Hand-over after the visit to the electric-car workshop group

They take traction batteries out of cars on two-post lifts and put them back, up to ten lifts a day per bay. Today they do it with forklifts and wooden blocks, and two men hunt for the bolt holes. They want a mobile hydraulic scissor lift table that is pushed by hand. We would build 400 a year.

What it must do:
- Carry packs up to 1,000 kg.
- Hold the underside of the pack no higher than 900 mm with the table down, and lift it at least 1,000 mm from there, in 40 s or less.
- Support packs whose lifting points differ from model to model. The supports must go anywhere within 1,000 x 600 mm.
- Let one fitter line up the bolt holes by hand: at least 40 mm each way from the middle, some swivel, and a lean of 2 degrees lengthwise or 1.5 degrees to either side. The pack must then stay where it was put.
- If oil pressure is lost, drop no more than 100 mm. That is the vehicle-lift rule, and their safety officer quoted it.

Limits:
- When rolled about, no longer than 2,100 mm without its push handle and no wider than 1,050 mm.
- No more than 550 kg, so that two people can move it.
- 220 V single-phase workshop socket, 16 A. The hand control must be at 24 V or less.
- Level concrete floor indoors, with dust, oil and brake cleaner about.

Cost: our works cost should stay under 4,000 euros. They will compare us with a plain lift table and pay extra only for the alignment.

We are a steel fabricator working in batches. There is no money for casting or forging tools, and two fitters must be able to build a table with a hoist and hand tools.

## Design

**What the pack asks of the table**

1. **Load.** I rate the table at 1,200 kg: the 1,000 kg pack plus a fifth for adapters and uneven seating. About 280 kg of steel rises with it, so the scissors lift 1,480 x 9.81 = 14.5 kN.

2. **Worst moments.** Force is greatest as the lift starts, with the arms nearly flat. Support is narrowest at full height. The safety device must hold the whole load alone.

**Two crosses, not one**

3. **Scissors.** My arms work from 6.3 to 47.4 degrees. A single cross would need arms of 1,000 / (0.736 - 0.110) = 1,597 mm. Frame and control unit add 784 mm, which makes 2,381 mm and breaks the length limit. Raising it to 65 degrees shortens the arms to 1,256 mm and fits, but its feet then stand 531 mm apart at the top. Two stacked crosses with 900 mm arms keep 609 mm. The deck stands at 455.5 + 1,800 x sin(slope), so it runs from 653 to 1,780 mm.

4. **Arms.** They are S355 box section, 70 x 40 x 6. The two that the cylinders push have an 8 mm wall. Solid bar of the same outline would add about 87 kg and use up almost all of the mass limit. The pivots are 25 mm hard-chromed pins in PTFE-lined bushes, which need no greasing.

5. **Resting.** Six posts carry the closed table: four stop the lower cross and two the upper one. The nearly flat arms therefore don't hang on the oil.

**Pushing from nearly flat**

6. **Cylinders.** Closed, the deck moves 1,789 mm per radian of arm and the cylinders 327, a ratio of 5.48. Two 50 mm bores (3,927 mm² together) then need 14.5 kN x 5.48 / 3,927 = 203 bar. One cylinder would need a 71 mm bore. At about 85 mm outside, it would push the safety strut at least 63 mm off the middle; between two cylinders the strut sits 31 mm off.

7. **Power.** The stroke is 313 mm, so a lift takes 1.23 litres. A 1 cm³ pump at about 2,850 rpm gives 2.85 l/min, hence 26 s. The single-phase socket and short duty suit a 0.75 kW capacitor-start motor.

**Catching a fall**

8. **Strut.** A toothed bar slides in a housing between the cylinders, and a sprung pawl clicks over its teeth on the way up. A solenoid draws the pawl for lowering. The lowest tooth takes about 77 kN over a root of 14 x 30 mm, or 183 MPa in shear, so the bar is hardened alloy steel. That is at rest: the shock of a catch comes on top, and has to be worked out for bar, pawl and lugs before a drop test. Teeth are 30 mm apart. A 20 mm pitch with the same gap floor would leave 4 mm roots at 640 MPa. One burst valve, between the hose and the cylinders, guards against a torn hose. It shuts fully at 8 l/min, above the 5 l/min of normal lowering; a valve with a throttle would let the deck sink on. Behind it a rigid steel pipe joins the two cylinders. With a valve in each foot, the first to shut could leave its cylinder alone at 2 x 203 = 406 bar, on fittings rated for 350.

**Finding the bolt holes**

9. **Float.** The deck lies loose on 16 ball units. Crossed slides would carry it too, but can't swivel. The balls run on 4 mm plates of 450 HB, because they would dent a mild steel deck. Two 25 mm studs in 125 mm holes limit the float to 50 mm.

10. **Holding.** Eight toggle clamps press from the deck's skirt against the base. Opposite pairs hold by direct thrust, so oil on the faces doesn't matter. Screwed spindles reach the base wherever the deck stands.

11. **Lean.** A two-axis yoke carries the base at the control end and two M20 screws carry the handle end. Powered tilt would need more cylinders, valves and hoses, and the cost aim rules it out.

12. **Supports.** Six rubber-topped pads bolt into a grid of 104 M8 holes. Each foot slides 80 mm and swings about its bolt, and its stem screws up 50 mm.

**Making 400 a year without casting tools**

- Arms, frame and base tubes: sawn stock sections, drilled or milled in jigs, then MIG welded. They need accurate cuts and torch room.
- Lugs, gussets and chassis sides: laser cut. Pin holes are reamed after welding.
- Deck, tray and cover: laser cut and folded, with relieved corners.
- Pins, rollers, screws and bosses: CNC turned; the journals of the scissor pivots' pins are ground and chromed.
- Barrels: bought honed tube, so only the ends are machined.
- Oil pipe between the cylinders: 8 mm precision steel tube, bent cold.
- Pad rubbers: pressed in a simple two-part mould.
- Bought: power pack, seals, bushes, castors, ball units, clamps, burst valve, pipe fittings, hose, solenoid, switches and pendant.

**Order of assembly**

1. Weld, ream and coat the frames; press in the bushes.
2. Build and test the cylinders and the strut, and pin them to the lower outer scissor frame.
3. Pass that frame's rollers up through the gates in the channels. Fit the burst valve, the steel pipe between the cylinders, castors and limit switch.
4. Pin on the lower inner frame, then the upper cross with the chassis. Push the upper axle through rods and toothed bar.
5. Fit yoke, screws and platform base with its ball units. Lay on the deck with its clamps, then add discs and pads.
6. Bolt on the control unit, connect it, fill and bleed. Clip the hose with the table propped at full height.
7. Fit the push handle. Proof-load the table and set the limit switch under load.

**Check against the brief**

- 1,000 kg: to be tested. At 1,200 kg I estimate 240 MPa in the arms, against a yield of 355.
- Ten lifts a day: not shown. The buyer must name the years of service, and the arms' welds must be calculated for fatigue.
- Pack underside at 900 mm or less: met, 813 mm (653 + 160 for the pads).
- Travel of 1,000 mm: met, 1,127 mm.
- 40 s: 26 s by calculation; to be tested loaded.
- Supports within 1,000 x 600 mm: met; the hole grid covers 1,200 x 700.
- 40 mm shift: met with the table raised. It is 50 mm, falling to 42 mm sideways with full side lean and one tilt screw right down. With the table down, an open clamp's lever meets the push handle after about 39 mm toward it, unless the handle is pressed down. Swivel is about 5 degrees.
- Lean: met singly. 45 mm over 1,060 gives 2.4 degrees lengthwise, one way only, and the yoke allows 2 degrees to either side. A tilt screw goes only 5 mm below level, so for 1.5 degrees of side lean the handle end must first come up 4 mm, or 0.2 degrees lengthwise. With 1.5 degrees of side lean, just under 2 lengthwise remain.
- Staying put: to be tested. Locking a shifted deck can take about 40 turns on a spindle.
- 100 mm drop: **missed**. One tooth is about 95 mm of deck near the top, but 146 mm at the lowest tooth. This is the price of strong teeth under a single pawl, and the customer must be told. A second pawl, half a tooth off the first, must be added: 15 mm x 5.48 makes 82 mm at worst. Its place on the housing, the length of the toothed row and the solenoid's pull for both have to be worked out.
- Length and width: met, 1,827 of 2,100 and 914 of 1,050 mm with the clamps shut.
- Mass: met, 460 of 550 kg.
- Supply: voltage met, 220 V and a 24 V pendant. Current isn't shown: the motor's start under load has to be checked against the table's 10 A breaker and the socket's 16 A.
- Dust, oil and brake cleaner: to be tested. The NBR pads resist oil, but brake cleaner may swell them.
- Building by two fitters with a hoist and hand tools: to be tested. Bushes and screw grips have to be pressed in, so a hand-screwed press tool must be made.
- Cost: not costed; parts and hours must be priced against the 4,000 euros. Hand tilt, stock sections, honed tube and one bought power pack serve it.

Other weak spots:
- Friction may raise the starting pressure to about 213 bar, close to the 230 bar relief valve, and the motor is overloaded for the first seconds (203 bar x 2.85 l/min / 600 = 0.96 kW). The power pack's maker must confirm the motor for this, or a stronger one must be fitted.
- DOWN always draws the pawl, so while the table is being lowered only the burst valve guards it, and the strut is no parking prop. The 5 l/min of lowering passes through the valve too, so a leak of less than 8 - 5 = 3 l/min doesn't shut it; the fitter must let go of DOWN, which drops the pawl back. Without power the pawl must be tied back before lowering. That puts a hand among loaded arms, and a forgotten tie leaves no catch, so a sprung pull held from outside the scissors must replace the tie. Its run from the swinging lock, its hold on the pawl and a grip within reach of the lowering valve's hand override have to be worked out. A torn-hose test during lowering must show that the valve stops the deck within 100 mm.
- Floating a full load takes a push of about 256 N, an estimate to be tested. On a 2 degree lean the rated load alone pulls downhill with 1,200 x 9.81 x sin(2) = 411 N, so an unclamped deck runs off. Drag enough to hold it would bring the push uphill to over 800 N, too much for one fitter, so a hand-screwed feed that both holds and shifts the deck is still to be designed.

To the buyer: the model that follows still has one pawl, no outside pull to free it and nothing to hold an unclamped deck on a lean. We can't release the table for work until all three are put right and the torn-hose and drop tests are passed.

design.py (build123d, millimetres) builds the pieces and their assembly, and ends with product, the parts list, where each made piece names the folder of its shop programs. Its other words: bodies: what moves as one, the first standing still; joins: how the copies of a body hold; joints: a tree, each at 0 in the pose drawn; stops: copies that meet at the end of a range; loops: pins that close a linkage; followers: pushed along until they touch; rolls: how it runs on the floor; springs: their two ends; cables: drawn only; order: each copy with the way it comes from, and how far; show: about six seconds of the product at work; along: threaded on before the wire is fixed; pushed: stays until it is moved on; carries: the load of its use; yearly: how many are made in a year; spec: the ratings, loads, sizes and flows of such a product. Part 1 of 4:

FILE: design.py
"""Mobile double-scissor lift table for vehicle battery packs: 1,200 kg, deck 650 to 1,780 high."""
from math import acos, atan2, cos, degrees, dist, radians, sin, tan

from build123d import *


# ---- Scissors
ARM, ARM_END, ARM_BOX = 900, 35, (70, 40, 6, 9)  # between end pivots; beyond them; box sections are (w, h, wall, corner)
RAM_ARM_BOX = (70, 40, 8, 10)  # the upper inner arms take the cylinders' thrust in a heavier wall
ANGLE, LOW, HIGH = 30.8, 6.3, 47.4  # slope of the arms: as it stands, closed, fully raised
PIVOT_X, PIVOT_Z = -375, 285.5
INNER_Y, OUTER_Y = 165, 216  # middle planes of the arms
SEAT, BUSH_D, BUSH_L, PIN = 40, 28, 50, 25  # holes in the arms; seat and bore of a wrapped bush 25 x 28 x 50
WASHER_SEAT = 1.5  # centres the washer at the foot of a thread
RUN, SLIP, END_PLAY = 0.06, 0.1, 0.25  # off a journal; off a spigot that is welded in; beside a machined face
SIDE_GAP, CLIP_PLAY = 1, 3  # beside a boss or lug that the welding jig sets; between circlips, over the lugs' plate tolerance
AXLE_GRIP = OUTER_Y - INNER_Y + BUSH_L + SIDE_GAP
LUG_T, LUG_REACH, LUG_W = 12, 64, 50
LUG_OFF = BUSH_L / 2 + SIDE_GAP + LUG_T / 2
PIPE_D, PIPE_WALL, PIPE_IN, TOP_PIPE_IN = 48.3, 3.2, 50, 80  # cross pipes, in from the end pivots
SHAFT_D, ROLLER_D, ROLLER_Y, ROLLER_NOSE = 58, 57, 243, 6  # the nose is chamfered to clear the channel's root radius
POST_BAR, POST_AT = (12, 30), 18
TOP_POST_AT = -6  # two more hang under the top pivots and land on the roller arms, so that the upper cross rests too
SPAN, RISE = ARM * cos(radians(ANGLE)), ARM * sin(radians(ANGLE))
CLOSED_GAP = ARM * sin(radians(LOW)) * cos(radians(LOW))  # between the axes of like arms
ARM_POST = CLOSED_GAP - ARM_BOX[0]
POST_LEAN = radians(ANGLE - 2 * LOW)
SHAFT_POST = (CLOSED_GAP - ARM_BOX[0] / 2 - POST_BAR[0] / 2 * sin(POST_LEAN)) / cos(POST_LEAN) - SHAFT_D / 2

# ---- Bottom frame and castors
FRAME_W, REAR_X, FRONT_X, FRAME_Z = 650, -509, 648, 241
CROSS_BOX, RAIL_BOX = (140, 80, 5, 10), (50, 50, 4, 8)
FRAME_TOP, FRAME_REAR, FRAME_FRONT = FRAME_Z + CROSS_BOX[1], REAR_X - CROSS_BOX[0] / 2, FRONT_X + CROSS_BOX[0] / 2
HANGER_HOLE = (48, 100)  # from the middle of a cross tube
NUT_BAR, FRAME_EARTH_Y = (20, 10), 30
RAIL_X, ANCHOR_IN = -505, 25
RAIL_L, RAIL_Y, RAIL_Z = FRAME_FRONT - RAIL_X, (FRAME_W - RAIL_BOX[0]) / 2, FRAME_TOP + RAIL_BOX[1] / 2
CHANNEL, CHANNEL_Y = (70, 35, 6), 300  # back, flange, wall; its root radius of 6 is left out
CHANNEL_X, CHANNEL_L = (REAR_X + FRONT_X) / 2, FRONT_X - REAR_X - CROSS_BOX[0]
CHANNEL_Z = FRAME_TOP - CHANNEL[0]
GATE_X, GATE_W, GATE_DEEP = 172, 62, 29  # gap in the lower flange by which the rollers go in
NOTCH_X, NOTCH_W, NOTCH_DEEP = PIVOT_X + ARM / 2 * cos(radians(LOW)), 44, 9  # in the upper flange, under the middle axle's nut when closed
STRIP_X, STRIP_BAR, STRIP_HOLES, STRIP_HOLE_Y = -12, (50, 8), 24, 12
STRIP_L = 2 * (CHANNEL_Y - CHANNEL[1] + 10)
CASTOR_Y, CASTOR_HOLES, CASTOR_PLATE = 272, (92, 66), (116, 100, 6)  # the standard 4 x 4 1/2 inch top plate
WHEEL_D, WHEEL_W, TRAIL, FORK_W, FORK_T = 200, 50, 64, 76, 6
PEDAL_PIVOT = (-72, 205)

# ---- Push handle
HANDLE_X, HANDLE_Z, HANDLE_Y = -626, 336, 236
HANDLE_D, HANDLE_WALL, HANDLE_R = 32, 2.5, 85
HANDLE_SLOPE, HANDLE_KNEE, HANDLE_FOLD = 48, 30, 25
HANDLE_START, HANDLE_LOWER, HANDLE_UPPER = 48, 547, 285  # pivot to tube end; pivot to knee; knee to grip
HANDLE_PIN, EYE_T, EYE_W, HEEL_L, TONGUE = 14, 20, 25, 35, (18, 20)
HINGE_GROOVE, HINGE_GROOVE_W = 13.4, 1.1  # the pins go in by hand, and a circlip DIN 471 14 x 1 keeps each
PEG_AT, PEG_D, PEG_NECK = 79, 12, 8
BRACKET_T, BRACKET_W, BRACKET_H, CAP_T, BRACKET_TOP = 6, 70, 126, 8, 23  # top: above the pivot
BRACKET_X = FRAME_REAR - BRACKET_T
CHEEK_T, CHEEK_L, CHEEK_H, CHEEK_Y = 12, 60, 48, 262
CAP_L = BRACKET_X - HANDLE_X - (EYE_W / 2 - BRACKET_TOP * cos(radians(HANDLE_SLOPE))) / sin(radians(HANDLE_SLOPE))
SPRING_D, SPRING_WIRE, SPRING_COILS, SPRING_FREE = 22, 3.5, 35, 158

# ---- Cylinders; heights are along the strut, from the lower pin (barrel) or the upper pin (rod)
FOOT_PIN, HEAD_PIN = (ARM - 50, -50), (230, 66)  # on the lower outer and the upper inner arm
RAM_Y, RAM_PIN, RAM_LUG_OFF = 95, 20, 30
RAM_BAR_D, RAM_BAR_AT, RAM_BAR_L, GUSSET_T = 52, 175, 356, 15
BORE, BARREL_D, ROD_D = 50, 60, 40  # honed tube 50 H8 x 60
BARREL_Z, BARREL_TOP, GLAND_TOP, GLAND_D, GLAND_THREAD, GLAND_THREAD_L = 100, 622, 632, 60, 55, 22
FOOT_END, EYE_D, FOOT_STEP, BODY_D, FOOT_TOP = -22, 46, 55, 54, BARREL_Z + 8
PORT_Z, PORT_D, PORT_PITCH, VENT_Z = 76, 13.16, 1.337, 578  # Rc 1/4 port and vent on the underside
PORT_CORE, PORT_DEEP, PORT_THREAD, OIL_WAY, VALVE_H, HOSE_UP = 11.5, 32, 13, 8, 18, 12
OIL_PIPE_D, TEE_ARM, HOSE_END = 8, 24, 28  # steel pipe between the cylinders; tee's axis to the burst valve; length of the hose's end fitting
HOSE_START = TEE_ARM + VALVE_H + HOSE_END
ROD_TOP, PISTON_Z, PISTON_L, SPIGOT, WASHER_T = 20, -510, 30, 30, 4
RING_T, RING_L, GLAND_RING_Z, PISTON_RING_Z = 1.5, 10, 605, PISTON_Z - 15  # guide strips
GLAND_GROOVE, PISTON_GROOVE = ROD_D + 2 * RING_T, BORE - 2 * RING_T
NOTCH_D, NOTCH_R, GLAND_END = 6, 30.5, BARREL_TOP - 36
MOUTH_D, MOUTH_Z, LEAD_IN = 53, 570, 6  # the seal passes thread and vent untouched, and meets the bore by a cone
RING_WIRE = 2.5  # the rod's stop ring
HOSE_D, HOSE_CLIPS_X, HOSE_STUD_Y, HOSE_STUD_FLANGE = 13, (400, 450), 290, 1  # two clips under the far channel hold the end of the main hose's loop
HOSE_CLIP_R, HOSE_CLIP_LEG, HOSE_CLIP_HOLE = 8.8, (20, 1.8), 14  # P-clips DIN 3016; leg and hole from the hose's axis

# ---- Safety lock
LOCK_Y, LOCK_BOX, LOCK_Z = -31, (60, 40, 4, 8), 46  # seamless, so no bead stands inside
RACK_BAR, RACK_R, RACK_L, TEETH, TOOTH_PITCH, TOOTH_FIRST = (50, 30), 3, 600, 11, 30, 153
TOOTH_DEEP, TOOTH_GAP, TOOTH_ROOT = 10, 26, 2  # a square flank, and a back at 45 degrees
RACK_EYE, NECK_TURN = 18, 111  # eye and neck pass the head lugs' welds; at full height the ram bar has swung so far round the pin
TOOTH_FLOOR = TOOTH_GAP - TOOTH_DEEP - TOOTH_ROOT * tan(radians(22.5))
PAWL_AT, PAWL_T, PAWL_D, PAWL_HUB, PAWL_LUG_T, PAWL_LUG_R = (48, 460), 18, 25, 17, 16, 22
PAWL_LUG_L, PAWL_LAP, REBATE_R = 150, 46, 5
PAWL_REACH, PAWL_LAND = 50, 7  # pivot to the face that bears the tooth; the flat that leans on the gap's floor
ANCHOR_T, ANCHOR_R, LEVER, LEVER_FORK = 20, 38, 40, 5.4  # the lock's lug on the roller shaft; the pawl's lever
WINDOW, WINDOW_R, WINDOW_Z, LOCK_HOLES = (44, PAWL_T + 1), 3.5, 499, (18, 614)
COIL_AXIS, COIL_Z, COIL_BOX, COIL_HOLES, COIL_STROKE = 16.8, 33, (36, 31, 50), (44, 72), 13  # above its base; the rest from the lever's pin
PAD_HOLES, PAD_T, SHEET_T, SHEET_R = (98, 120), 10, 3, 3
COIL_Y = LOCK_BOX[1] / 2 + PAD_T + SHEET_T + COIL_AXIS
SWITCH_Z, SWITCH_TIP, SWITCH_HOLES, SWITCH_SET = 290, 146, (-15, 35), 8  # its bracket's slots set the top height

# ---- Upper chassis and tilt gear; heights are above the top pivots
TOP_Z = PIVOT_Z + 2 * RISE
SIDE_BAR, SIDE_X, SIDE_Z, SIDE_HOLE = (70, 15), (-565, 651), 10, (44, 20)
TRACK_X, SIDE_TOP = (45, 616), SIDE_Z + SIDE_BAR[0] / 2
TRACK_BEVEL = 60  # the flanges' rear ends slope away from the middle axle's nut
TILT_X, TILT_Y, TILT_D, TILT_RANGE, NUT_Z, NUT_T = -583, 330, 20, (-5, 45), 66, 20
TILT_HUB, TILT_FLATS, GRIP_PIN, SCREW_TUBE_L = 26, 22, 12, 720
GRIP_Z, GRIP_ROOM = -168, (28, 14)
BEAM_X, BEAM_T, LEVEL_Y, LEVEL_EAR = 477, 20, 342, (56, 80)
ROLL_Z, ROLL, ROLL_PIN = 70, 2, 20
PITCH_Z, PITCH_RANGE, PITCH_PIN = 118, (-0.3, 2.5), 14  # straight over the levelling screws, so that tilting leaves their setting alone
YOKE, YOKE_Z, YOKE_SLOT, BASE_LUG_T = (60, 40, 92), 46, (BEAM_T + 2 * SIDE_GAP, 48), 10  # it straddles the beam
GUIDE_X, GUIDE_W, GUIDE_T, GUIDE_D, GUIDE_L = -579, 60, 10, 20, 81  # U-plate and pin at the screws' end

# ---- Platform base, deck and pads
DECK_L, DECK_W, DECK_Z, DECK_T, DECK_R, SKIRT = 1340, 820, 170, 8, 10, 70
DECK_PITCH, DECK_HOLES, DECK_THREAD, SIGHT_HOLE = 100, (13, 8), 8, (-630, 25)
BALL_D, BALL_OUT, BALL_CUP, BALL_SEAT = 30, 13.8, 45, 45.2  # the ball unit lies in its seat by its flange
BALL_PLATE_D, BALL_PLATE_T = 160, 4  # a hard plate over each ball, which float and swivel together take up to 74 off its middle
BASE_BOX, BASE_L, BASE_W, BASE_INNER_Y = (60, 40, 4, 6), 1180, 660, 200
BASE_Z = DECK_Z - DECK_T - BALL_PLATE_T - BALL_OUT - BASE_BOX[1] / 2
BASE_UNDER, THRUST, THRUST_Y = BASE_Z - BASE_BOX[1] / 2, (32, 60, 8), 350
OUTER_BALLS, INNER_BALLS, END_BALLS = (-450, 50, 450), (-300, -100, 300), (-100, 100)
FLOAT, STUD_X, STUD_D, STUD_L, DISC_D, DISC_T = 50, 256, 25, 41, 150, 6
DISC_GAP = 3  # the discs run free under their welded plates, also when the deck bows under pads at its rim
FITTING_DROP, CLAMP_X, CLAMP_Y, CLAMP_THREAD, CLAMP_STROKE = 47, 520, 260, 16, 52
CLAMP_REACH, CLAMP_TIP, CLAMP_SQUEEZE = (DECK_L - BASE_L) / 2, (20, 5), 0.5  # rubber tips press on the base
PLUNGER_D, SPINDLE_D, SPINDLE_L, SPINDLE_HEAD, SPINDLE_IN = 11, 8, 70, 3, 2.5  # a spindle screws out by the clamp's stroke, and in for the base's tolerance
SPINDLE_Z = CLAMP_TIP[1] + SPINDLE_HEAD - CLAMP_REACH - CLAMP_SQUEEZE
PLUNGER_Z, PLUNGER_TAPPED = SPINDLE_Z + SPINDLE_IN, SPINDLE_L + 2
GRAB_X, GRAB_L, GRAB_OUT, GRAB_D, GRAB_R, GRAB_THREAD = 295, 150, 40, 10, 15, 13
PAD_BOLTS = [(-400, -150, 45), (0, -150, 90), (400, -150, 135), (-400, 150, -45), (0, 150, -90), (400, 150, -135)]
PAD_REACH, PAD_SLIDE, FOOT_T, FOOT_D, PAD_POST, POST_TOP, STEM_TOP = 125, 80, 10, 104, 40, 85, 134
PAD_THREAD, POST_THREAD, STEM_IN, FLATS, FLATS_Z = 24, 40, 74, (34, 22), 110  # a stem screws up 50 with a diameter of thread still in
PAD_WASHER = (9, 28, 3)  # keeps the bolt's tip 1 off the ball plates, which close half of the deck's holes from below
RUBBER_D, RUBBER_H, TREAD_H, RUBBER_SCREWS, RUBBER_SEAT = 120, 21, 5, 70, FOOT_D + 0.4

# ---- Control unit
BOX_X, BOX_W, BOX_TOP, BOX_CHAMFER, COVER_T, COVER_SCREW_Y = 1105, 558, 411, 70, 1.5, 150
SHELF_Z, PAN_X, PAN_Z, PAN_TOP, PAN_W = 271, 852, 192, 294, 553
TOP_SCREW_X, FRONT_SCREW_Z, BACK_LIP = 736, 283, 30
VENT, VENT_X, VENT_Z0, VENT_PITCH = (90, 12), 956, 301, 20
LAMP_Y, BUZZER_Y, MAIN_Y, PANEL_HOLE = -213, -163, 150, 22.3  # standard 22 mm panel holes
GLAND_X, GLANDS = 875, {"PG13.5": (252, 20.4, 24, 27), "PG7": (222, 12.5, 15, 21)}  # height, thread, spanner, length
PUMP_X, PUMP_Y, PUMP_BOLTS, HOSE_Z, GROMMET_D, LOCK_GLAND_Y = 975, 10, 82, 228, 30, 70
GEAR_X, TRAFO_Y, TRAFO_HOLES, TERMINAL_Y, TERMINAL_HOLES = 794, -190, (70, 80), -50, 84
CONTACTOR_Y, FUSE_Y, BREAKER_Y = -42, 2, 42  # along the rail
DIN_Y, DIN_L, DIN_HOLES, EARTH_AT, COVER_EARTH_Z = 140, 170, 150, (830, 250), 385  # 35 mm top-hat rail
HANGER_W, HANGER_L, TRAY_GUSSET_Y, CLINCH_D, PLUG_AT = 45, 260, 120, 8.7, (1280, 980, 20)
PENDANT, PENDANT_AT, BUTTONS_Z = (130, 60, 300), (1586, -20, 35), (215, 142, 76)

CLEAR = {4: 4.5, 5: 5.5, 6: 6.6, 8: 9, 10: 11}  # holes for screws
PITCH = {4: 0.7, 5: 0.8, 6: 1, 8: 1.25, 10: 1.5, 16: 2, 20: 2.5, 24: 3}
UP, DOWN = (Align.CENTER, Align.CENTER, Align.MIN), (Align.CENTER, Align.CENTER, Align.MAX)
CUT = Mode.SUBTRACT


# ---------------------------------------------------------------- Shapes that many pieces share
def belt(*wheels):
    """The face inside a belt that runs counter-clockwise round circles (x, y, radius); radius 0 is a corner."""
    spans = []
    for (x0, y0, r0), (x1, y1, r1) in zip(wheels, wheels[1:] + wheels[:1]):
        a = atan2(y1 - y0, x1 - x0) - acos((r0 - r1) / dist((x0, y0), (x1, y1)))
        spans.append(Edge.make_line((x0 + r0 * cos(a), y0 + r0 * sin(a)), (x1 + r1 * cos(a), y1 + r1 * sin(a))))
    arcs = [Edge.make_tangent_arc(a @ 1, a % 1, b @ 0) for a, b in zip(spans, spans[1:] + spans[:1]) if (a @ 1 - b @ 0).length > 1e-6]
    return Face(Wire(spans + arcs))


def plate(outline, t, *holes):
    """A flat piece about its middle plane, with holes (x, y, diameter)."""
    with BuildPart() as piece:
        extrude(outline, t / 2, both=True)
        for x, y, d in holes:
            with Locations((x, y)):
                Hole(d / 2)
    return piece.part


def folded(corners, t, r):
    """The section of a folded sheet from the corners of its outside, taken counter-clockwise."""
    with BuildSketch() as strip:
        with BuildLine():
            FilletPolyline(*corners, radius=r + t)
            offset(amount=t, side=Side.LEFT)
        make_face()
    return strip.sketch


def turned(section):
    """A round piece about z, from the corners (diameter, z) of its half section."""
    with BuildPart() as piece:
        with BuildSketch(Plane.XZ):
            with BuildLine():
                Polyline(*[(d / 2, z) for d, z in section], close=True)
            make_face()
        revolve(axis=Axis.Z)
    return piece.part


def ring(bore, d, length):
    return turned([(bore, 0), (d, 0), (d, length), (bore, length)])


def pipe(d, wall, length):
    return turned([(d - 2 * wall, -length / 2), (d, -length / 2), (d, length / 2), (d - 2 * wall, length / 2)])


def bar(section, height):
    with BuildPart() as piece:
        Box(*section, height, align=UP)
    return piece.part


def box_tube(section, length, holes=(), d=0, depth=None):
    """A box section along x, with holes from above at these x."""
    w, h, wall, r = section
    with BuildPart() as tube:
        with BuildSketch(Plane.YZ):
            RectangleRounded(w, h, r)
            RectangleRounded(w - 2 * wall, h - 2 * wall, r - wall, mode=CUT)
        extrude(amount=length / 2, both=True)
        for x in holes:
            with Locations((x, 0, h / 2)):
                Hole(d / 2, depth)
    return tube.part


def channel(length):
    w, h, wall = CHANNEL
    with BuildPart() as piece:
        Box(length, w, h, align=UP)
        with Locations((0, 0, wall)):
            Box(length, w - 2 * wall, h, align=UP, mode=CUT)
    return piece.part


def threaded_end(thread, shoulder, tip):
    """From a shoulder up: a seat for the washer, a relief, the thread and its chamfer."""
    depth, seat = 0.8 * PITCH[thread], shoulder + WASHER_SEAT
    core, relief = thread - 2 * depth, seat + 2 * depth
    return [(thread, shoulder), (thread, seat), (core, seat), (core, relief), (thread, relief), (thread, tip - depth), (core, tip), (0, tip)]


def bolt_section(d, grip, head, k, thread, length, ground=False):
    """A headed axle whose shank rises from z = 0 to a shoulder; a ground one has a relief under its head."""
    relief = [(d - 0.6, 0), (d - 0.6, 2), (d - RUN, 2)] if ground else [(d - RUN, 0)]
    return [(0, -k), (head - 2, -k), (head, 1 - k), (head, 0), *relief, (d - RUN, grip), *threaded_end(thread, grip, grip + length)]


def clip_pin_section(d, groove, grip):
    """A pin with two DIN 471 grooves, 1.3 wide and `grip` apart."""
    d, a, b = d - RUN, grip / 2, grip / 2 + 1.3
    return both_ends([(d, a), (groove, a), (groove, b), (d, b), (d, b + 3), (d - 2, b + 4), (0, b + 4)])


def both_ends(end):
    """The section of a shaft whose ends are alike."""
    return [(d, -z) for d, z in end[::-1]] + end


def peg_section(foot, hook):
    """A pin with a groove for a spring's hook."""
    return [(0, foot), (PEG_D, foot), (PEG_D, hook - 2), (PEG_NECK, hook - 2), (PEG_NECK, hook + 2), (PEG_D, hook + 2), (PEG_D, hook + 5), (PEG_D - 2, hook + 6), (0, hook + 6)]


def across(x=0, y=0, z=0):
    return Pos(x, y, z) * Rot(90, 0, 0)


def outward(x, y, z):
    return Pos(x, y, z) * Rot(90 if y < 0 else -90, 0, 0)


def both(y, about=0):
    return about - y, about + y


def at(place, x=0, y=0, z=0):
    return tuple((place * Pos(x, y, z)).position)


# ---------------------------------------------------------------- Places
LOWER_INNER = Pos(PIVOT_X, 0, PIVOT_Z) * Rot(0, -ANGLE, 0)
LOWER_OUTER = Pos(PIVOT_X, 0, PIVOT_Z + RISE) * Rot(0, ANGLE, 0)
UPPER_INNER, UPPER_OUTER = Pos(0, 0, RISE) * LOWER_INNER, Pos(0, 0, RISE) * LOWER_OUTER
FOOT_AT, HEAD_AT = at(LOWER_OUTER * across(), *FOOT_PIN), at(UPPER_INNER * across(), *HEAD_PIN)
LEAN = degrees(atan2(FOOT_AT[0] - HEAD_AT[0], HEAD_AT[2] - FOOT_AT[2]))
STRUT, RAM = Pos(FOOT_AT) * Rot(0, -LEAN, 0), Pos(HEAD_AT) * Rot(0, -LEAN, 0)
PAWL = STRUT * Pos(PAWL_AT[0], LOCK_Y, PAWL_AT[1])
COIL = STRUT * Pos(PAWL_AT[0] - LEVER, LOCK_Y + COIL_Y, PAWL_AT[1])
HANDLE = Pos(HANDLE_X, 0, HANDLE_Z) * Rot(0, HANDLE_SLOPE - 90, 0)  # z runs up the legs
CHASSIS = Pos(0, 0, TOP_Z)
DECK = CHASSIS * Pos(0, 0, DECK_Z)
PADS = [DECK * Pos(x, y) * Rot(0, 0, turn) * Pos(-PAD_REACH, 0) for x, y, turn in PAD_BOLTS]
PANEL = Pos(BOX_X - BOX_CHAMFER / 2, 0, BOX_TOP - BOX_CHAMFER / 2) * Rot(0, 45, 0)
SHELF, PUMP = Pos(GEAR_X, 0, SHELF_Z + SHEET_T), Pos(PUMP_X, PUMP_Y, PAN_Z + SHEET_T)
EARTHS = [Pos(*EARTH_AT, SHELF_Z + SHEET_T), across(EARTH_AT[0], BOX_W / 2 - COVER_T, COVER_EARTH_Z),
          Pos(FRONT_X + HANGER_HOLE[0], FRAME_EARTH_Y, FRAME_Z) * Rot(180, 0, 0)]  # on tray, cover and frame
REMOTE = Pos(*PENDANT_AT[:2]) * Rot(0, 0, PENDANT_AT[2])
PORTS = [STRUT * Pos(-BODY_D / 2, y, PORT_Z) * Rot(0, -90, 0) for y in both(RAM_Y)]
HOSE_CLIPS = [Pos(x, HOSE_STUD_Y - HOSE_CLIP_HOLE, CHANNEL_Z - HOSE_STUD_FLANGE) * Rot(0, 0, 90) * Rot(180, 0, 0) for x in HOSE_CLIPS_X]

def strut_length(slope):
    """Between the cylinders' pins when the arms stand at this slope."""
    return dist(at(Rot(0, slope, 0) * across(), *FOOT_PIN), at(Rot(0, -slope, 0) * across(), *HEAD_PIN))


def on_skirt(long_side, short_side):
    """Places on the deck's four skirts, z pointing out, y up."""
    sides = [(0, DECK_W, long_side), (90, DECK_L, short_side), (180, DECK_W, long_side), (270, DECK_L, short_side)]
    return [Rot(0, 0, turn) * across(u, -size / 2, -FITTING_DROP) for turn, size, us in sides for u in us]


CLAMPS, GRABS = on_skirt(both(CLAMP_X), both(CLAMP_Y)), on_skirt(both(GRAB_X), [0])
GRAB_FEET = [place * Pos(u, 0) for place in GRABS for u in both(GRAB_L / 2)]
SPRING_ENDS = [(at(HANDLE, 0, y, PEG_AT), (RAIL_X + ANCHOR_IN, y, RAIL_Z)) for y in both(RAIL_Y)]
SPRING_L = dist(*SPRING_ENDS[0]) + PEG_NECK + SPRING_WIRE

# ---------------------------------------------------------------- Bottom frame
CASTOR_BOLTS = [(x, y) for side in both(CASTOR_Y) for y in both(CASTOR_HOLES[1] / 2, side) for x in both(CASTOR_HOLES[0] / 2)]


def make_cross_tube():
    with BuildPart() as tube:
        add(box_tube(CROSS_BOX, FRAME_W))
        with Locations(*[(y, x, -CROSS_BOX[1] / 2) for x, y in CASTOR_BOLTS]):
            Hole(CLEAR[10] / 2, 2 * CROSS_BOX[2])
        with Locations(*[(y, -HANGER_HOLE[0], CROSS_BOX[1] / 2) for y in both(HANGER_HOLE[1])]):
            Hole(CLEAR[10] / 2, 2 * CROSS_BOX[2])
        with Locations((FRAME_EARTH_Y, -HANGER_HOLE[0], -CROSS_BOX[1] / 2)):
            Hole(2.5, 2 * CROSS_BOX[2])
    return tube.part


def roller_channel(lower):
    """`lower` is the side, +1 or -1 in y, of the flange that the roller runs on."""
    with BuildPart() as piece:
        add(channel(CHANNEL_L))
        for x, side, width, depth in ((GATE_X, lower, GATE_W, GATE_DEEP), (NOTCH_X, -lower, NOTCH_W, NOTCH_DEEP)):
            with Locations((x - CHANNEL_X, side * CHANNEL[0] / 2, CHANNEL[1])):
                Box(width, 4 * CHANNEL[2], depth, align=DOWN, mode=CUT)
    return piece.part


def make_near_channel():
    return roller_channel(1)


def make_far_channel():
    return roller_channel(-1)


def make_rail():
    return box_tube(RAIL_BOX, RAIL_L, [ANCHOR_IN - RAIL_L / 2], PEG_D + 0.2, 2 * RAIL_BOX[2])


def make_spring_anchor():
    return turned(ANCHOR)


def make_cross_strip():
    return plate(Rectangle(STRIP_BAR[0], STRIP_L), STRIP_BAR[1], *[(x, STRIP_HOLE_Y, 6) for x in both(STRIP_HOLES / 2)])


def make_nut_bar():  # takes the control unit's screws inside the cross tube
    return plate(Rectangle(NUT_BAR[0], HANGER_L), NUT_BAR[1], *[(0, y, 10) for y in both(HANGER_HOLE[1])])


def make_pivot_lug():
    return plate(belt((-LUG_REACH, LUG_W / 2, 0), (-LUG_REACH, -LUG_W / 2, 0), (0, 0, LUG_W / 2)), LUG_T, (0, 0, PIN))


def make_bracket_back():
    w, h = BRACKET_W / 2, BRACKET_H
    return plate(belt((-w, 0, 0), (w, 0, 0), (w - 8, h - 8, 8), (8 - w, h - 8, 8)), BRACKET_T)


def make_bracket_cheek():
    x, top = BRACKET_X - HANDLE_X, BRACKET_TOP
    outline = belt((x, top - CHEEK_H, 0), (x, top, 0), (x - CHEEK_L + 8, top - 8, 8), (x - CHEEK_L + 8, top - CHEEK_H + 8, 8))
    return plate(outline, CHEEK_T, (0, 0, HANDLE_PIN + 0.5))


def make_bracket_cap():
    return plate(Rectangle(CAP_L, BRACKET_W - 10), CAP_T)


def make_bracket_gusset():
    return plate(belt((0, 0, 0), (68, 0, 0), (68, 2, 0), (2, 38, 0), (0, 38, 0)), BRACKET_T)


# ---------------------------------------------------------------- Push handle
PEG, ANCHOR = peg_section(-HANDLE_D / 2, RAIL_Y - HANDLE_Y), peg_section(0, RAIL_BOX[0] / 2)
HINGE_Y, HINGE_D = CHEEK_Y + CHEEK_T / 2 + END_PLAY, HANDLE_PIN - RUN
HINGE_GRIP = HINGE_Y - HANDLE_Y + EYE_T / 2 + SIDE_GAP  # from the head to the groove
HINGE_PIN = [(0, -3), (17, -3), (18, -2.5), (18, 0), (HINGE_D, 0), (HINGE_D, HINGE_GRIP), (HINGE_GROOVE, HINGE_GRIP), (HINGE_GROOVE, HINGE_GRIP + HINGE_GROOVE_W),
             (HINGE_D, HINGE_GRIP + HINGE_GROOVE_W), (HINGE_D, 67), (HINGE_D - 2, 68), (0, 68)]


def make_push_handle():
    knee = radians(HANDLE_KNEE)
    leg = [(0, HANDLE_START), (0, HANDLE_LOWER), (HANDLE_UPPER * sin(knee), HANDLE_LOWER + HANDLE_UPPER * cos(knee))]
    with BuildPart() as handle:
        with BuildLine():
            FilletPolyline(*[(x, -HANDLE_Y, z) for x, z in leg], *[(x, HANDLE_Y, z) for x, z in leg[::-1]], radius=HANDLE_R)
        with BuildSketch(Plane.XY.offset(HANDLE_START)):
            with Locations((0, -HANDLE_Y)):
                Circle(HANDLE_D / 2)
                Circle(HANDLE_D / 2 - HANDLE_WALL, mode=CUT)
        sweep()
        with Locations(across(0, 0, PEG_AT)):
            Hole(PEG_D / 2 + 0.1)
    return handle.part


def make_spring_peg():
    return turned(PEG)


def make_hinge_pin():
    return turned(HINGE_PIN)


def make_handle_spring():
    with BuildPart() as spring:
        add(ring(SPRING_D - 2 * SPRING_WIRE, SPRING_D, SPRING_L))
        with Locations((0, 0, 0), (0, 0, SPRING_L)):
            Box(PEG_D + 0.2, SPRING_D, 2 * PEG_D + 2, mode=CUT)  # the eyes of its hooks
    return spring.part


def make_handle_eye():
    """Its tongue is welded into the tube; the flank meets the bracket's cap, the heel its back."""
    r = EYE_W / 2
    heel = radians(HANDLE_SLOPE - HANDLE_FOLD - 90) - acos((BRACKET_X - HANDLE_X - r) / HEEL_L)
    with BuildSketch() as outline:
        add(belt((r, HANDLE_START, 0), (-r, HANDLE_START, 0), (0, 0, r)))
        with Locations((0, HANDLE_START + TONGUE[1] / 2)):
            Rectangle(*TONGUE)
        add(belt((0, 0, r), (HEEL_L * cos(heel), HEEL_L * sin(heel), r)))
    return plate(outline.sketch, EYE_T, (0, 0, HANDLE_PIN))


# ---------------------------------------------------------------- Scissors
ARM_HOLES = (-ARM / 2, 0, ARM / 2)
BOSS = [(BUSH_D + 1, -BUSH_L / 2), (SEAT - SLIP, -BUSH_L / 2), (SEAT - SLIP, BUSH_L / 2), (BUSH_D + 1, BUSH_L / 2),
        (BUSH_D, BUSH_L / 2 - 0.5), (BUSH_D, 0.5 - BUSH_L / 2)]
ROLLER = [(BUSH_D + 1, 0), (ROLLER_D - 4, 0), (ROLLER_D, 2), (ROLLER_D, BUSH_L - ROLLER_NOSE), (ROLLER_D - 2 * ROLLER_NOSE, BUSH_L),
          (BUSH_D + 1, BUSH_L), (BUSH_D, BUSH_L - 0.5), (BUSH_D, 0.5)]
JOURNAL = [(SEAT - SLIP, ROLLER_Y - SIDE_GAP), (PIN - RUN, ROLLER_Y - SIDE_GAP), (PIN - RUN, ROLLER_Y + BUSH_L - 2), (PIN - RUN - 2, ROLLER_Y + BUSH_L - 1),
           (0, ROLLER_Y + BUSH_L - 1)]
OUTER_GAP, INNER_GAP = 2 * OUTER_Y - ARM_BOX[1], 2 * INNER_Y - ARM_BOX[1]
ROLLER_SHAFT = both_ends([(SHAFT_D, OUTER_GAP / 2), (SEAT - SLIP, OUTER_GAP / 2), *JOURNAL])
RAM_BAR_END = [(RAM_BAR_D, RAM_BAR_L / 2 - 5), (RAM_BAR_D - 10, RAM_BAR_L / 2), (0, RAM_BAR_L / 2)]
RAM_BAR = both_ends(RAM_BAR_END)
ROLLER_STUB = [(0, INNER_Y - BUSH_L / 2), (SEAT - SLIP, INNER_Y - BUSH_L / 2), *JOURNAL]
AXLE = bolt_section(PIN, AXLE_GRIP, 45, 5, 20, 30, ground=True)
PIVOT_GRIP, RAM_GRIP = 2 * LUG_OFF + LUG_T + CLIP_PLAY, 2 * (RAM_Y + RAM_LUG_OFF) + LUG_T + CLIP_PLAY
FOOT_REACH, FOOT_NOSE = dist(FOOT_PIN, (ARM, 0)), [(-16, y, 6) for y in both(6 - LUG_W / 2)]
HEAD_REACH = HEAD_PIN[0] - RAM_BAR_AT
PIVOT_PIN = clip_pin_section(PIN, 23.9, PIVOT_GRIP)
RAM_AXLE = clip_pin_section(RAM_PIN, 19, RAM_GRIP)


def make_arm():
    return box_tube(ARM_BOX, ARM + 2 * ARM_END, ARM_HOLES, SEAT)


def make_ram_arm():
    return box_tube(RAM_ARM_BOX, ARM + 2 * ARM_END, ARM_HOLES, SEAT)


def make_roller_arm():
    with BuildPart() as arm:
        add(make_arm())
        with BuildSketch():
            add(belt((-ARM, ARM_END, 0), (-ARM, -ARM_END, 0), (ARM / 2, 0, ARM_END)))
        extrude(amount=ARM_BOX[1], both=True, mode=Mode.INTERSECT)
    return arm.part


def make_boss():
    return turned(BOSS)


def make_inner_pipe():
    return pipe(PIPE_D, PIPE_WALL, INNER_GAP)


def make_outer_pipe():
    return pipe(PIPE_D, PIPE_WALL, OUTER_GAP)


def make_ram_bar():
    return turned(RAM_BAR)


def make_arm_post():
    return bar(POST_BAR, ARM_POST)


def make_shaft_post():
    return bar(POST_BAR, SHAFT_POST)


def make_roller_shaft():
    return turned(ROLLER_SHAFT)


def make_roller_stub():
    return turned(ROLLER_STUB)


def make_roller():
    return turned(ROLLER)


def make_axle():
    return turned(AXLE)


def make_pivot_pin():
    return turned(PIVOT_PIN)


def make_ram_axle():
    return turned(RAM_AXLE)


def saddle_lug(outline, reach, d, t=LUG_T):
    """A cylinder lug that sits on a round cross member `reach` from its pin."""
    with BuildSketch() as flat:
        add(outline)
        with Locations((reach, 0)):
            Circle(d / 2, mode=CUT)
    return plate(flat.sketch, t, (0, 0, RAM_PIN))


def make_foot_lug():
    return saddle_lug(belt((FOOT_REACH - 18, -LUG_W / 2, 0), (FOOT_REACH - 18, LUG_W / 2, 0), *FOOT_NOSE), FOOT_REACH, SHAFT_D)


def make_lock_anchor():  # carries the whole load when the lock holds, and presses the limit switch
    return plate(belt((FOOT_REACH, 0, ANCHOR_R), *FOOT_NOSE), ANCHOR_T, (0, 0, RAM_PIN), (FOOT_REACH, 0, SHAFT_D + 0.4))


def make_head_lug(t=LUG_T):
    return saddle_lug(belt((HEAD_REACH - 13, -24, 0), (HEAD_REACH - 13, 24, 0), (0, 0, RAM_PIN)), HEAD_REACH, RAM_BAR_D, t)


def make_shared_lug():  # one lug between the near rod and the toothed bar, with room for a fillet on each face
    return make_head_lug(ANCHOR_T)


def make_ram_gusset():
    foot = ARM_BOX[0] / 2 - HEAD_PIN[1]
    return plate(belt((-62, foot, 0), (62, foot, 0), (0, 0, RAM_BAR_D / 2 + 6)), GUSSET_T, (0, 0, RAM_BAR_D + 0.4))


# ---------------------------------------------------------------- Cylinders
THREAD_END, RELIEF_END, THREAD_CORE = BARREL_TOP - GLAND_THREAD_L, BARREL_TOP - GLAND_THREAD_L - 4, GLAND_THREAD - 1.6
FOOT = [(0, FOOT_END), (EYE_D - 2, FOOT_END), (EYE_D, FOOT_END + 1), (EYE_D, FOOT_STEP), (BODY_D, FOOT_STEP), (BODY_D, BARREL_Z), (BORE - SLIP, BARREL_Z),
        (BORE - SLIP, FOOT_TOP - 1), (BORE - SLIP - 2, FOOT_TOP), (0, FOOT_TOP)]
BARREL = [(BORE, BARREL_Z), (BODY_D, BARREL_Z), (BARREL_D, BARREL_Z + 3), (BARREL_D, BARREL_TOP), (GLAND_THREAD, BARREL_TOP), (GLAND_THREAD, THREAD_END),
          (GLAND_THREAD + 0.4, THREAD_END), (GLAND_THREAD + 0.4, RELIEF_END), (THREAD_CORE, RELIEF_END), (MOUTH_D, RELIEF_END - 2), (MOUTH_D, MOUTH_Z),
          (BORE, MOUTH_Z - LEAD_IN)]
GLAND = [(ROD_D + 0.4, GLAND_END), (MOUTH_D - 2, GLAND_END), (MOUTH_D - SLIP, GLAND_END + 1), (MOUTH_D - SLIP, BARREL_TOP - 21),
         (GLAND_THREAD, BARREL_TOP - 20), (GLAND_THREAD, BARREL_TOP - 3), (MOUTH_D - SLIP, BARREL_TOP - 3), (MOUTH_D - SLIP, BARREL_TOP), (GLAND_D, BARREL_TOP),
         (GLAND_D, GLAND_TOP), (BORE, GLAND_TOP), (BORE, GLAND_TOP - 5), (ROD_D + 0.4, GLAND_TOP - 5), (ROD_D + 0.4, GLAND_RING_Z + RING_L + 0.2),
         (GLAND_GROOVE, GLAND_RING_Z + RING_L + 0.2), (GLAND_GROOVE, GLAND_RING_Z), (ROD_D + 0.4, GLAND_RING_Z)]
PISTON_END, O_RING_Z = PISTON_Z - PISTON_L, PISTON_Z - 10
STOP_RING_Z = GLAND_END - strut_length(HIGH) - RING_WIRE / 2  # it meets the guide sleeve at full height
ROD = [(0, PISTON_END + 0.2), (SPIGOT - RUN - 2, PISTON_END + 0.2), (SPIGOT - RUN, PISTON_END + 2), (SPIGOT - RUN, O_RING_Z - 1.7), (26, O_RING_Z - 1.7),
       (26, O_RING_Z + 1.7), (SPIGOT - RUN, O_RING_Z + 1.7), (SPIGOT - RUN, PISTON_Z), (ROD_D, PISTON_Z), (ROD_D, ROD_TOP - 2), (ROD_D - 2, ROD_TOP), (0, ROD_TOP)]
U_CUP = [(ROD_D, 0), (ROD_D - 1, -7), (43, -7), (45, -3), (47, -7), (BORE + 1.2, -7), (BORE - 0.4, 0)]  # its lips as moulded, before they are squeezed
PISTON = [(SPIGOT, PISTON_END), (ROD_D, PISTON_END), (ROD_D, PISTON_END + 8), (BORE - 0.4, PISTON_END + 8), (BORE - 0.4, PISTON_RING_Z),
          (PISTON_GROOVE, PISTON_RING_Z), (PISTON_GROOVE, PISTON_RING_Z + RING_L + 0.2), (BORE - 0.4, PISTON_RING_Z + RING_L + 0.2), (BORE - 0.4, PISTON_Z),
          (SPIGOT + 1.2, PISTON_Z), (SPIGOT, PISTON_Z - 1.5)]


def make_cylinder_foot():
    with BuildPart() as foot:
        add(turned(FOOT))
        with Locations(across()):
            Hole(RAM_PIN / 2)
        with Locations((0, 0, FOOT_END)):
            Hole(3, -FOOT_END)  # lubricator
        with Locations((0, 0, BARREL_Z)):
            Hole(OIL_WAY / 2, BARREL_Z - PORT_Z)
        with Locations(Pos(-BODY_D / 2, 0, PORT_Z) * Rot(0, -90, 0)):
            Hole(PORT_CORE / 2, PORT_DEEP)
            Hole(PORT_D / 2, PORT_THREAD)
            with Locations((0, 0, -PORT_DEEP)):
                Cone(0, PORT_CORE / 2, 0.3 * PORT_CORE, align=DOWN, mode=CUT)
    return foot.part


def make_barrel():
    with BuildPart() as barrel:
        add(turned(BARREL))
        with Locations(Pos(-BARREL_D / 2, 0, VENT_Z) * Rot(0, 90, 0)):
            Hole(4, 10)
    return barrel.part


def make_guide_sleeve():
    with BuildPart() as sleeve:
        add(turned(GLAND))
        with Locations((0, 0, BARREL_TOP)), PolarLocations(NOTCH_R, 4):
            Cylinder(NOTCH_D / 2, GLAND_TOP - BARREL_TOP, align=UP, mode=CUT)  # for a hook spanner
    return sleeve.part


def make_rod():
    with BuildPart() as rod:
        add(turned(ROD))
        with Locations((0, 0, STOP_RING_Z)):
            Torus(ROD_D / 2, RING_WIRE / 2 + 0.05, mode=CUT)
        with Locations(across()):
            Hole(RAM_PIN / 2)
        with Locations((0, 0, ROD_TOP), (0, 0, PISTON_END)):
            Hole(3, ROD_TOP)  # lubricator; piston screw
    return rod.part


def make_piston():
    return turned(PISTON)


def make_piston_washer():
    return plate(Circle(BORE / 2 - 1), WASHER_T, (0, 0, CLEAR[6]))


# ---------------------------------------------------------------- Safety lock
LOCK_L = GLAND_TOP - LOCK_Z
LOCK_MID = LOCK_Z + LOCK_L / 2
NECK_R, NECK_X, NECK_Y = HEAD_REACH - RACK_EYE, HEAD_REACH * cos(radians(NECK_TURN)), HEAD_REACH * sin(radians(NECK_TURN))
PAWL_LUG_Y = (WINDOW[1] + PAWL_LUG_T) / 2
REBATE_X, REBATE_DEEP = LOCK_BOX[0] / 2 - PAWL_AT[0], (LOCK_BOX[1] - WINDOW[1]) / 2
PAWL_SHAFT = [(0, -27), (PAWL_D - RUN - 2, -27), (PAWL_D - RUN, -26), (PAWL_D - RUN, COIL_Y - SHEET_T / 2), (12, COIL_Y - SHEET_T / 2),
              (12, COIL_Y + SHEET_T / 2), (0, COIL_Y + SHEET_T / 2)]


def make_lock_housing():
    """Along x, its top toward +z."""
    h, w, wall, r = LOCK_BOX
    with BuildPart() as housing:
        add(box_tube((w, h, wall, r), LOCK_L))
        with BuildSketch(Plane.XY.offset(h / 2)):
            with Locations((WINDOW_Z - LOCK_MID, 0)):
                RectangleRounded(*WINDOW, WINDOW_R)
            with Locations(*[(LOCK_HOLES[1] - LOCK_MID, y) for y in both(LOCK_HOLES[0] / 2)]):
                Circle(3)
        extrude(amount=-wall, mode=CUT)
    return housing.part


def make_lock_foot():
    return plate(RectangleRounded(LOCK_BOX[0] + 8, LOCK_BOX[1] + 8, 3), PAD_T)


def make_lock_lug():
    return plate(belt((24, LOCK_Z - PAD_T, 0), (-24, LOCK_Z - PAD_T, 0), (0, 0, RAM_PIN)), PAD_T, (0, 0, RAM_PIN))

def make_pawl_lug():
    """Its rebate, toward +z, sits over the housing's corner and flat on its side."""
    foot, top, end = REBATE_X - PAWL_LAP, REBATE_X + 6, PAWL_LUG_L / 2
    with BuildPart() as lug:
        add(plate(belt((foot, end, 0), (foot, -end, 0), (top, -end, 0), (0, 0, PAWL_LUG_R), (top, end, 0)), PAWL_LUG_T, (0, 0, PAWL_D)))
        with BuildSketch(Plane.XZ):
            with Locations((REBATE_X, PAWL_LUG_T / 2 - REBATE_DEEP)):
                RectangleRounded(2 * PAWL_LAP, 2 * PAWL_LUG_T, REBATE_R, align=(Align.MAX, Align.MIN))
        extrude(amount=end, both=True, mode=CUT)
    return lug.part


def make_coil_pad():
    return plate(Rectangle(30, 44), PAD_T, *[(0, z, 8) for z in both((PAD_HOLES[1] - PAD_HOLES[0]) / 2)])

def make_toothed_bar():
    """Along x from its pin, teeth toward -y."""
    top, floor = RACK_BAR[0] / 2, RACK_BAR[0] / 2 - TOOTH_DEEP
    with BuildPart() as bar:
        with BuildSketch(Plane.YZ.offset(-RACK_L)):
            RectangleRounded(*RACK_BAR, RACK_R)
        extrude(amount=RACK_L + RACK_EYE + 1)
        with BuildSketch():
            Polygon((0, 0), (NECK_X, -NECK_Y), (top, -NECK_Y), (top, NECK_Y), (NECK_X, NECK_Y), align=None)
            with Locations(*[(NECK_X, y) for y in both(NECK_Y)]):
                Circle(NECK_R)
            Circle(RACK_EYE, mode=CUT)
            Circle(RAM_PIN / 2)
        extrude(amount=RACK_BAR[1], both=True, mode=CUT)
        with BuildSketch():
            with Locations(*[(-TOOTH_FIRST - k * TOOTH_PITCH, 0) for k in range(TEETH)]):
                add(belt((-TOOTH_GAP, -top, 0), (0, -top, 0), (-TOOTH_ROOT, -floor - TOOTH_ROOT, TOOTH_ROOT), (-TOOTH_FLOOR, -floor - TOOTH_ROOT, TOOTH_ROOT)))
        extrude(amount=RACK_BAR[1], both=True, mode=CUT)
    return bar.part


def make_pawl():
    nose = RACK_BAR[0] / 2 - TOOTH_DEEP - PAWL_AT[0]
    edge = TOOTH_ROOT + 0.5
    outline = belt((0, 0, PAWL_HUB), (12, -12, 5), (12, PAWL_REACH - 5, 5), (nose + edge, PAWL_REACH, 0), (nose, PAWL_REACH - edge, 0),
                   (nose, PAWL_REACH - edge - PAWL_LAND, 0), (-PAWL_HUB, 27, 0))
    with BuildPart() as pawl:
        add(plate(outline, PAWL_T, (0, 0, PAWL_D)))
        with Locations(Rot(0, 90, 0)):
            Cylinder(CLEAR[6] / 2, PAWL_D, align=UP, mode=CUT)
    return pawl.part


def make_pawl_shaft():
    with BuildPart() as shaft:
        add(turned(PAWL_SHAFT))
        with Locations(Rot(0, 90, 0)):
            Hole(3)
    return shaft.part


def make_pawl_lever():  # its end is a fork, into which the solenoid's plunger slides with its pin already fitted
    with BuildSketch() as outline:
        add(belt((0, 0, 13), (-LEVER - 1, 0, 7)))
        add(belt((-LEVER, 0, LEVER_FORK / 2), (-2 * LEVER, 0, LEVER_FORK / 2)), mode=CUT)
    return plate(outline.sketch, SHEET_T, (0, 0, 12.2))


def angle_bracket(upright, foot, length, holes, slots=()):
    """Along z, the outside of its corner on the axis. Holes in the leg along x and slots in the leg along y are (from the corner, z, diameter)."""
    with BuildPart() as bracket:
        extrude(folded([(0, foot), (0, 0), (upright, 0)], SHEET_T, SHEET_R), length, dir=(0, 0, 1))
        for x, z, d in holes:
            with Locations(across(x, 0, z)):
                Hole(d / 2)
        for y, z, d in slots:
            with BuildSketch(Plane.YZ):
                with Locations((y, z)):
                    SlotCenterToCenter(SWITCH_SET, d, rotation=90)
            extrude(amount=SHEET_T, mode=CUT)
    return bracket.part


HOOD_END, HOOD_UP, SWITCH_END, SWITCH_Y = 134, 26, 48, LOCK_Y + 14
HOOD = (48, 36, 106, [(HOOD_UP, HOOD_END - z, d) for zs, d in ((COIL_HOLES, CLEAR[4]), (PAD_HOLES, CLEAR[8])) for z in zs])
SWITCH_BRACKET = (52, 42, 88, [(SWITCH_Z - CHANNEL_Z, SWITCH_END - x, CLEAR[5]) for x in SWITCH_HOLES],
                  [(STRIP_HOLE_Y - SWITCH_Y, SWITCH_END - x, CLEAR[6]) for x in both(STRIP_HOLES / 2, STRIP_X)])


def make_solenoid_hood():
    return angle_bracket(*HOOD)


def make_switch_bracket():
    return angle_bracket(*SWITCH_BRACKET)


# ---------------------------------------------------------------- Upper chassis and tilt gear
SIDE_L, SIDE_MID, TRACK_L = SIDE_X[1] - SIDE_X[0], sum(SIDE_X) / 2, TRACK_X[1] - TRACK_X[0]
HUB_END, HUB_TOP, TILT_THREAD_L = GRIP_Z - 21, GRIP_Z + 12, 92
TILT_SCREW = [(0, HUB_END), (TILT_HUB - 4, HUB_END), (TILT_HUB, HUB_END + 2), (TILT_HUB, HUB_TOP), (TILT_D, HUB_TOP), (TILT_D, -2), (TILT_D - 4, 0), (0, 0)]
TILT_GRIP = [(0, 0.5), (GRIP_PIN - 1, 0.5), (GRIP_PIN + 0.04, 1.5), (GRIP_PIN + 0.04, TILT_FLATS / 2), (19, TILT_FLATS / 2), (25, 42), (21, 45), (0, 45)]
SCREW_TIPS, BASE_LUG_Y = BASE_UNDER - THRUST[2], YOKE[1] / 2 + SIDE_GAP + BASE_LUG_T / 2
ROLL_GRIP, PITCH_GRIP = YOKE[0] + 2 * END_PLAY, 2 * BASE_LUG_Y + BASE_LUG_T + 2 * SIDE_GAP
ROLL_BOLT = bolt_section(ROLL_PIN, ROLL_GRIP, 30, 7, 16, 25)
PITCH_BOLT = bolt_section(PITCH_PIN, PITCH_GRIP, 22, 6, 10, 16)


def make_chassis_side():
    with BuildSketch() as outline:
        Rectangle(SIDE_L, SIDE_BAR[0])
        with Locations((-SIDE_L / 2, -SIDE_BAR[0] / 2)):
            RectangleRounded(2 * GRIP_ROOM[0], 2 * GRIP_ROOM[1], 5, mode=CUT)
    return plate(outline.sketch, SIDE_BAR[1], (SIDE_HOLE[0] - SIDE_MID, -SIDE_Z, SIDE_HOLE[1]))


def make_chassis_end():
    return plate(Rectangle(2 * CHANNEL_Y, SIDE_BAR[0]), SIDE_BAR[1])


def make_track():
    with BuildPart() as track:
        add(channel(TRACK_L))
        split(bisect_by=Plane(Pos(-TRACK_L / 2, 0) * Rot(0, 90 + TRACK_BEVEL, 0)))
    return track.part


def make_lug_tube():
    return box_tube(RAIL_BOX, 2 * CHANNEL_Y)


def make_screw_tube():
    return box_tube(RAIL_BOX, SCREW_TUBE_L, [0], GUIDE_D + 0.2)


def make_guide_pin():  # on the roll axis
    return turned([(0, 0), (GUIDE_D, 0), (GUIDE_D, GUIDE_L), (0, GUIDE_L)])


def make_guide_plate():
    """A U that hangs from the base round the guide pin: its legs keep the base in line, and its bow keeps it from tipping off the screws."""
    slot, tilt = GUIDE_D + 2 * SIDE_GAP, radians(PITCH_RANGE[1])
    foot = PITCH_Z - (PITCH_Z - ROLL_Z + GUIDE_D / 2 + (BEAM_X - GUIDE_X + GUIDE_T / 2) * sin(tilt)) / cos(tilt) + slot / 2
    with BuildSketch() as outline:
        add(belt((GUIDE_W / 2, SCREW_TIPS, 0), (-GUIDE_W / 2, SCREW_TIPS, 0), (0, foot, GUIDE_W / 2)))
        add(belt((0, foot, slot / 2), (0, SCREW_TIPS, slot / 2)), mode=CUT)
    return plate(outline.sketch, GUIDE_T)


def make_screw_boss():
    reach = SIDE_X[0] - TILT_X
    return plate(belt((reach, -22, 0), (reach, 22, 0), (0, 0, 22)), NUT_T, (0, 0, TILT_D))


def make_cross_beam():
    seat = CHANNEL_Y + SIDE_BAR[1]
    half = [(110, 32), (130, 54), (245, 54), (254, SIDE_TOP), (seat + 5, SIDE_TOP), *[(LEVEL_Y + 15, z) for z in LEVEL_EAR], (CHANNEL_Y, LEVEL_EAR[1]), (250, 92)]
    with BuildPart() as beam:
        with BuildSketch():
            Polygon(*half, *[(-y, z) for y, z in half[::-1]], align=None)
            with Locations((0, ROLL_Z)):
                Circle(ROLL_PIN / 2, mode=CUT)
        extrude(amount=BEAM_T / 2, both=True)
        with Locations(*[across(y) for y in both(LEVEL_Y)]):
            Hole(5)
    return beam.part


def make_yoke():
    """The two-axis joint: its legs swing on the roll bolt either side of the beam, its back carries the platform base."""
    with BuildPart() as yoke:
        Box(*YOKE, align=UP)
        Box(YOKE_SLOT[0], YOKE[1], YOKE_SLOT[1], align=UP, mode=CUT)
        with Locations(Pos(0, 0, ROLL_Z - YOKE_Z) * Rot(0, 90, 0)):
            Hole(ROLL_PIN / 2)
        with Locations(across(0, 0, PITCH_Z - YOKE_Z)):
            Hole(PITCH_PIN / 2)
    return yoke.part


def make_roll_bolt():
    return turned(ROLL_BOLT)


def make_pitch_bolt():
    return turned(PITCH_BOLT)


def make_tilt_grip():
    return turned(TILT_GRIP)


def make_tilt_screw():
    with BuildPart() as screw:
        add(turned(TILT_SCREW))
        with Locations((0, 0, HUB_TOP)), GridLocations(TILT_FLATS + TILT_HUB, 0, 2, 1):
            Box(TILT_HUB, TILT_HUB, HUB_TOP - HUB_END, align=DOWN, mode=CUT)
        with Locations(Pos(0, 0, GRIP_Z) * Rot(0, 90, 0)):
            Hole(GRIP_PIN / 2)
    return screw.part


# ---------------------------------------------------------------- Platform base, deck and pads
END_TUBE_X, BASE_OUTER_Y = (BASE_L - BASE_BOX[0]) / 2, (BASE_W - BASE_BOX[0]) / 2
BASE_TUBES = {"Outer tube": (2 * END_TUBE_X, OUTER_BALLS, 45), "End tube": (2 * BASE_OUTER_Y, END_BALLS, 45),
              "Inner tube": (BASE_L - 2 * BASE_BOX[0], INNER_BALLS, 0)}  # length along the axis, seats, mitre
DISC_Z = DECK_Z - DECK_T - STUD_L
DECK_STUD = [(0, 0), (STUD_D, 0), (STUD_D, STUD_L), *threaded_end(16, STUD_L, STUD_L + 29)]
POST = [(PAD_THREAD + 1, FOOT_T), (PAD_POST, FOOT_T), (PAD_POST, POST_TOP - 0.5), (PAD_POST - 1, POST_TOP), (PAD_THREAD, POST_TOP),
        (PAD_THREAD, POST_TOP - POST_THREAD), (PAD_THREAD + 1, POST_TOP - POST_THREAD)]
STEM_END = POST_TOP - STEM_IN
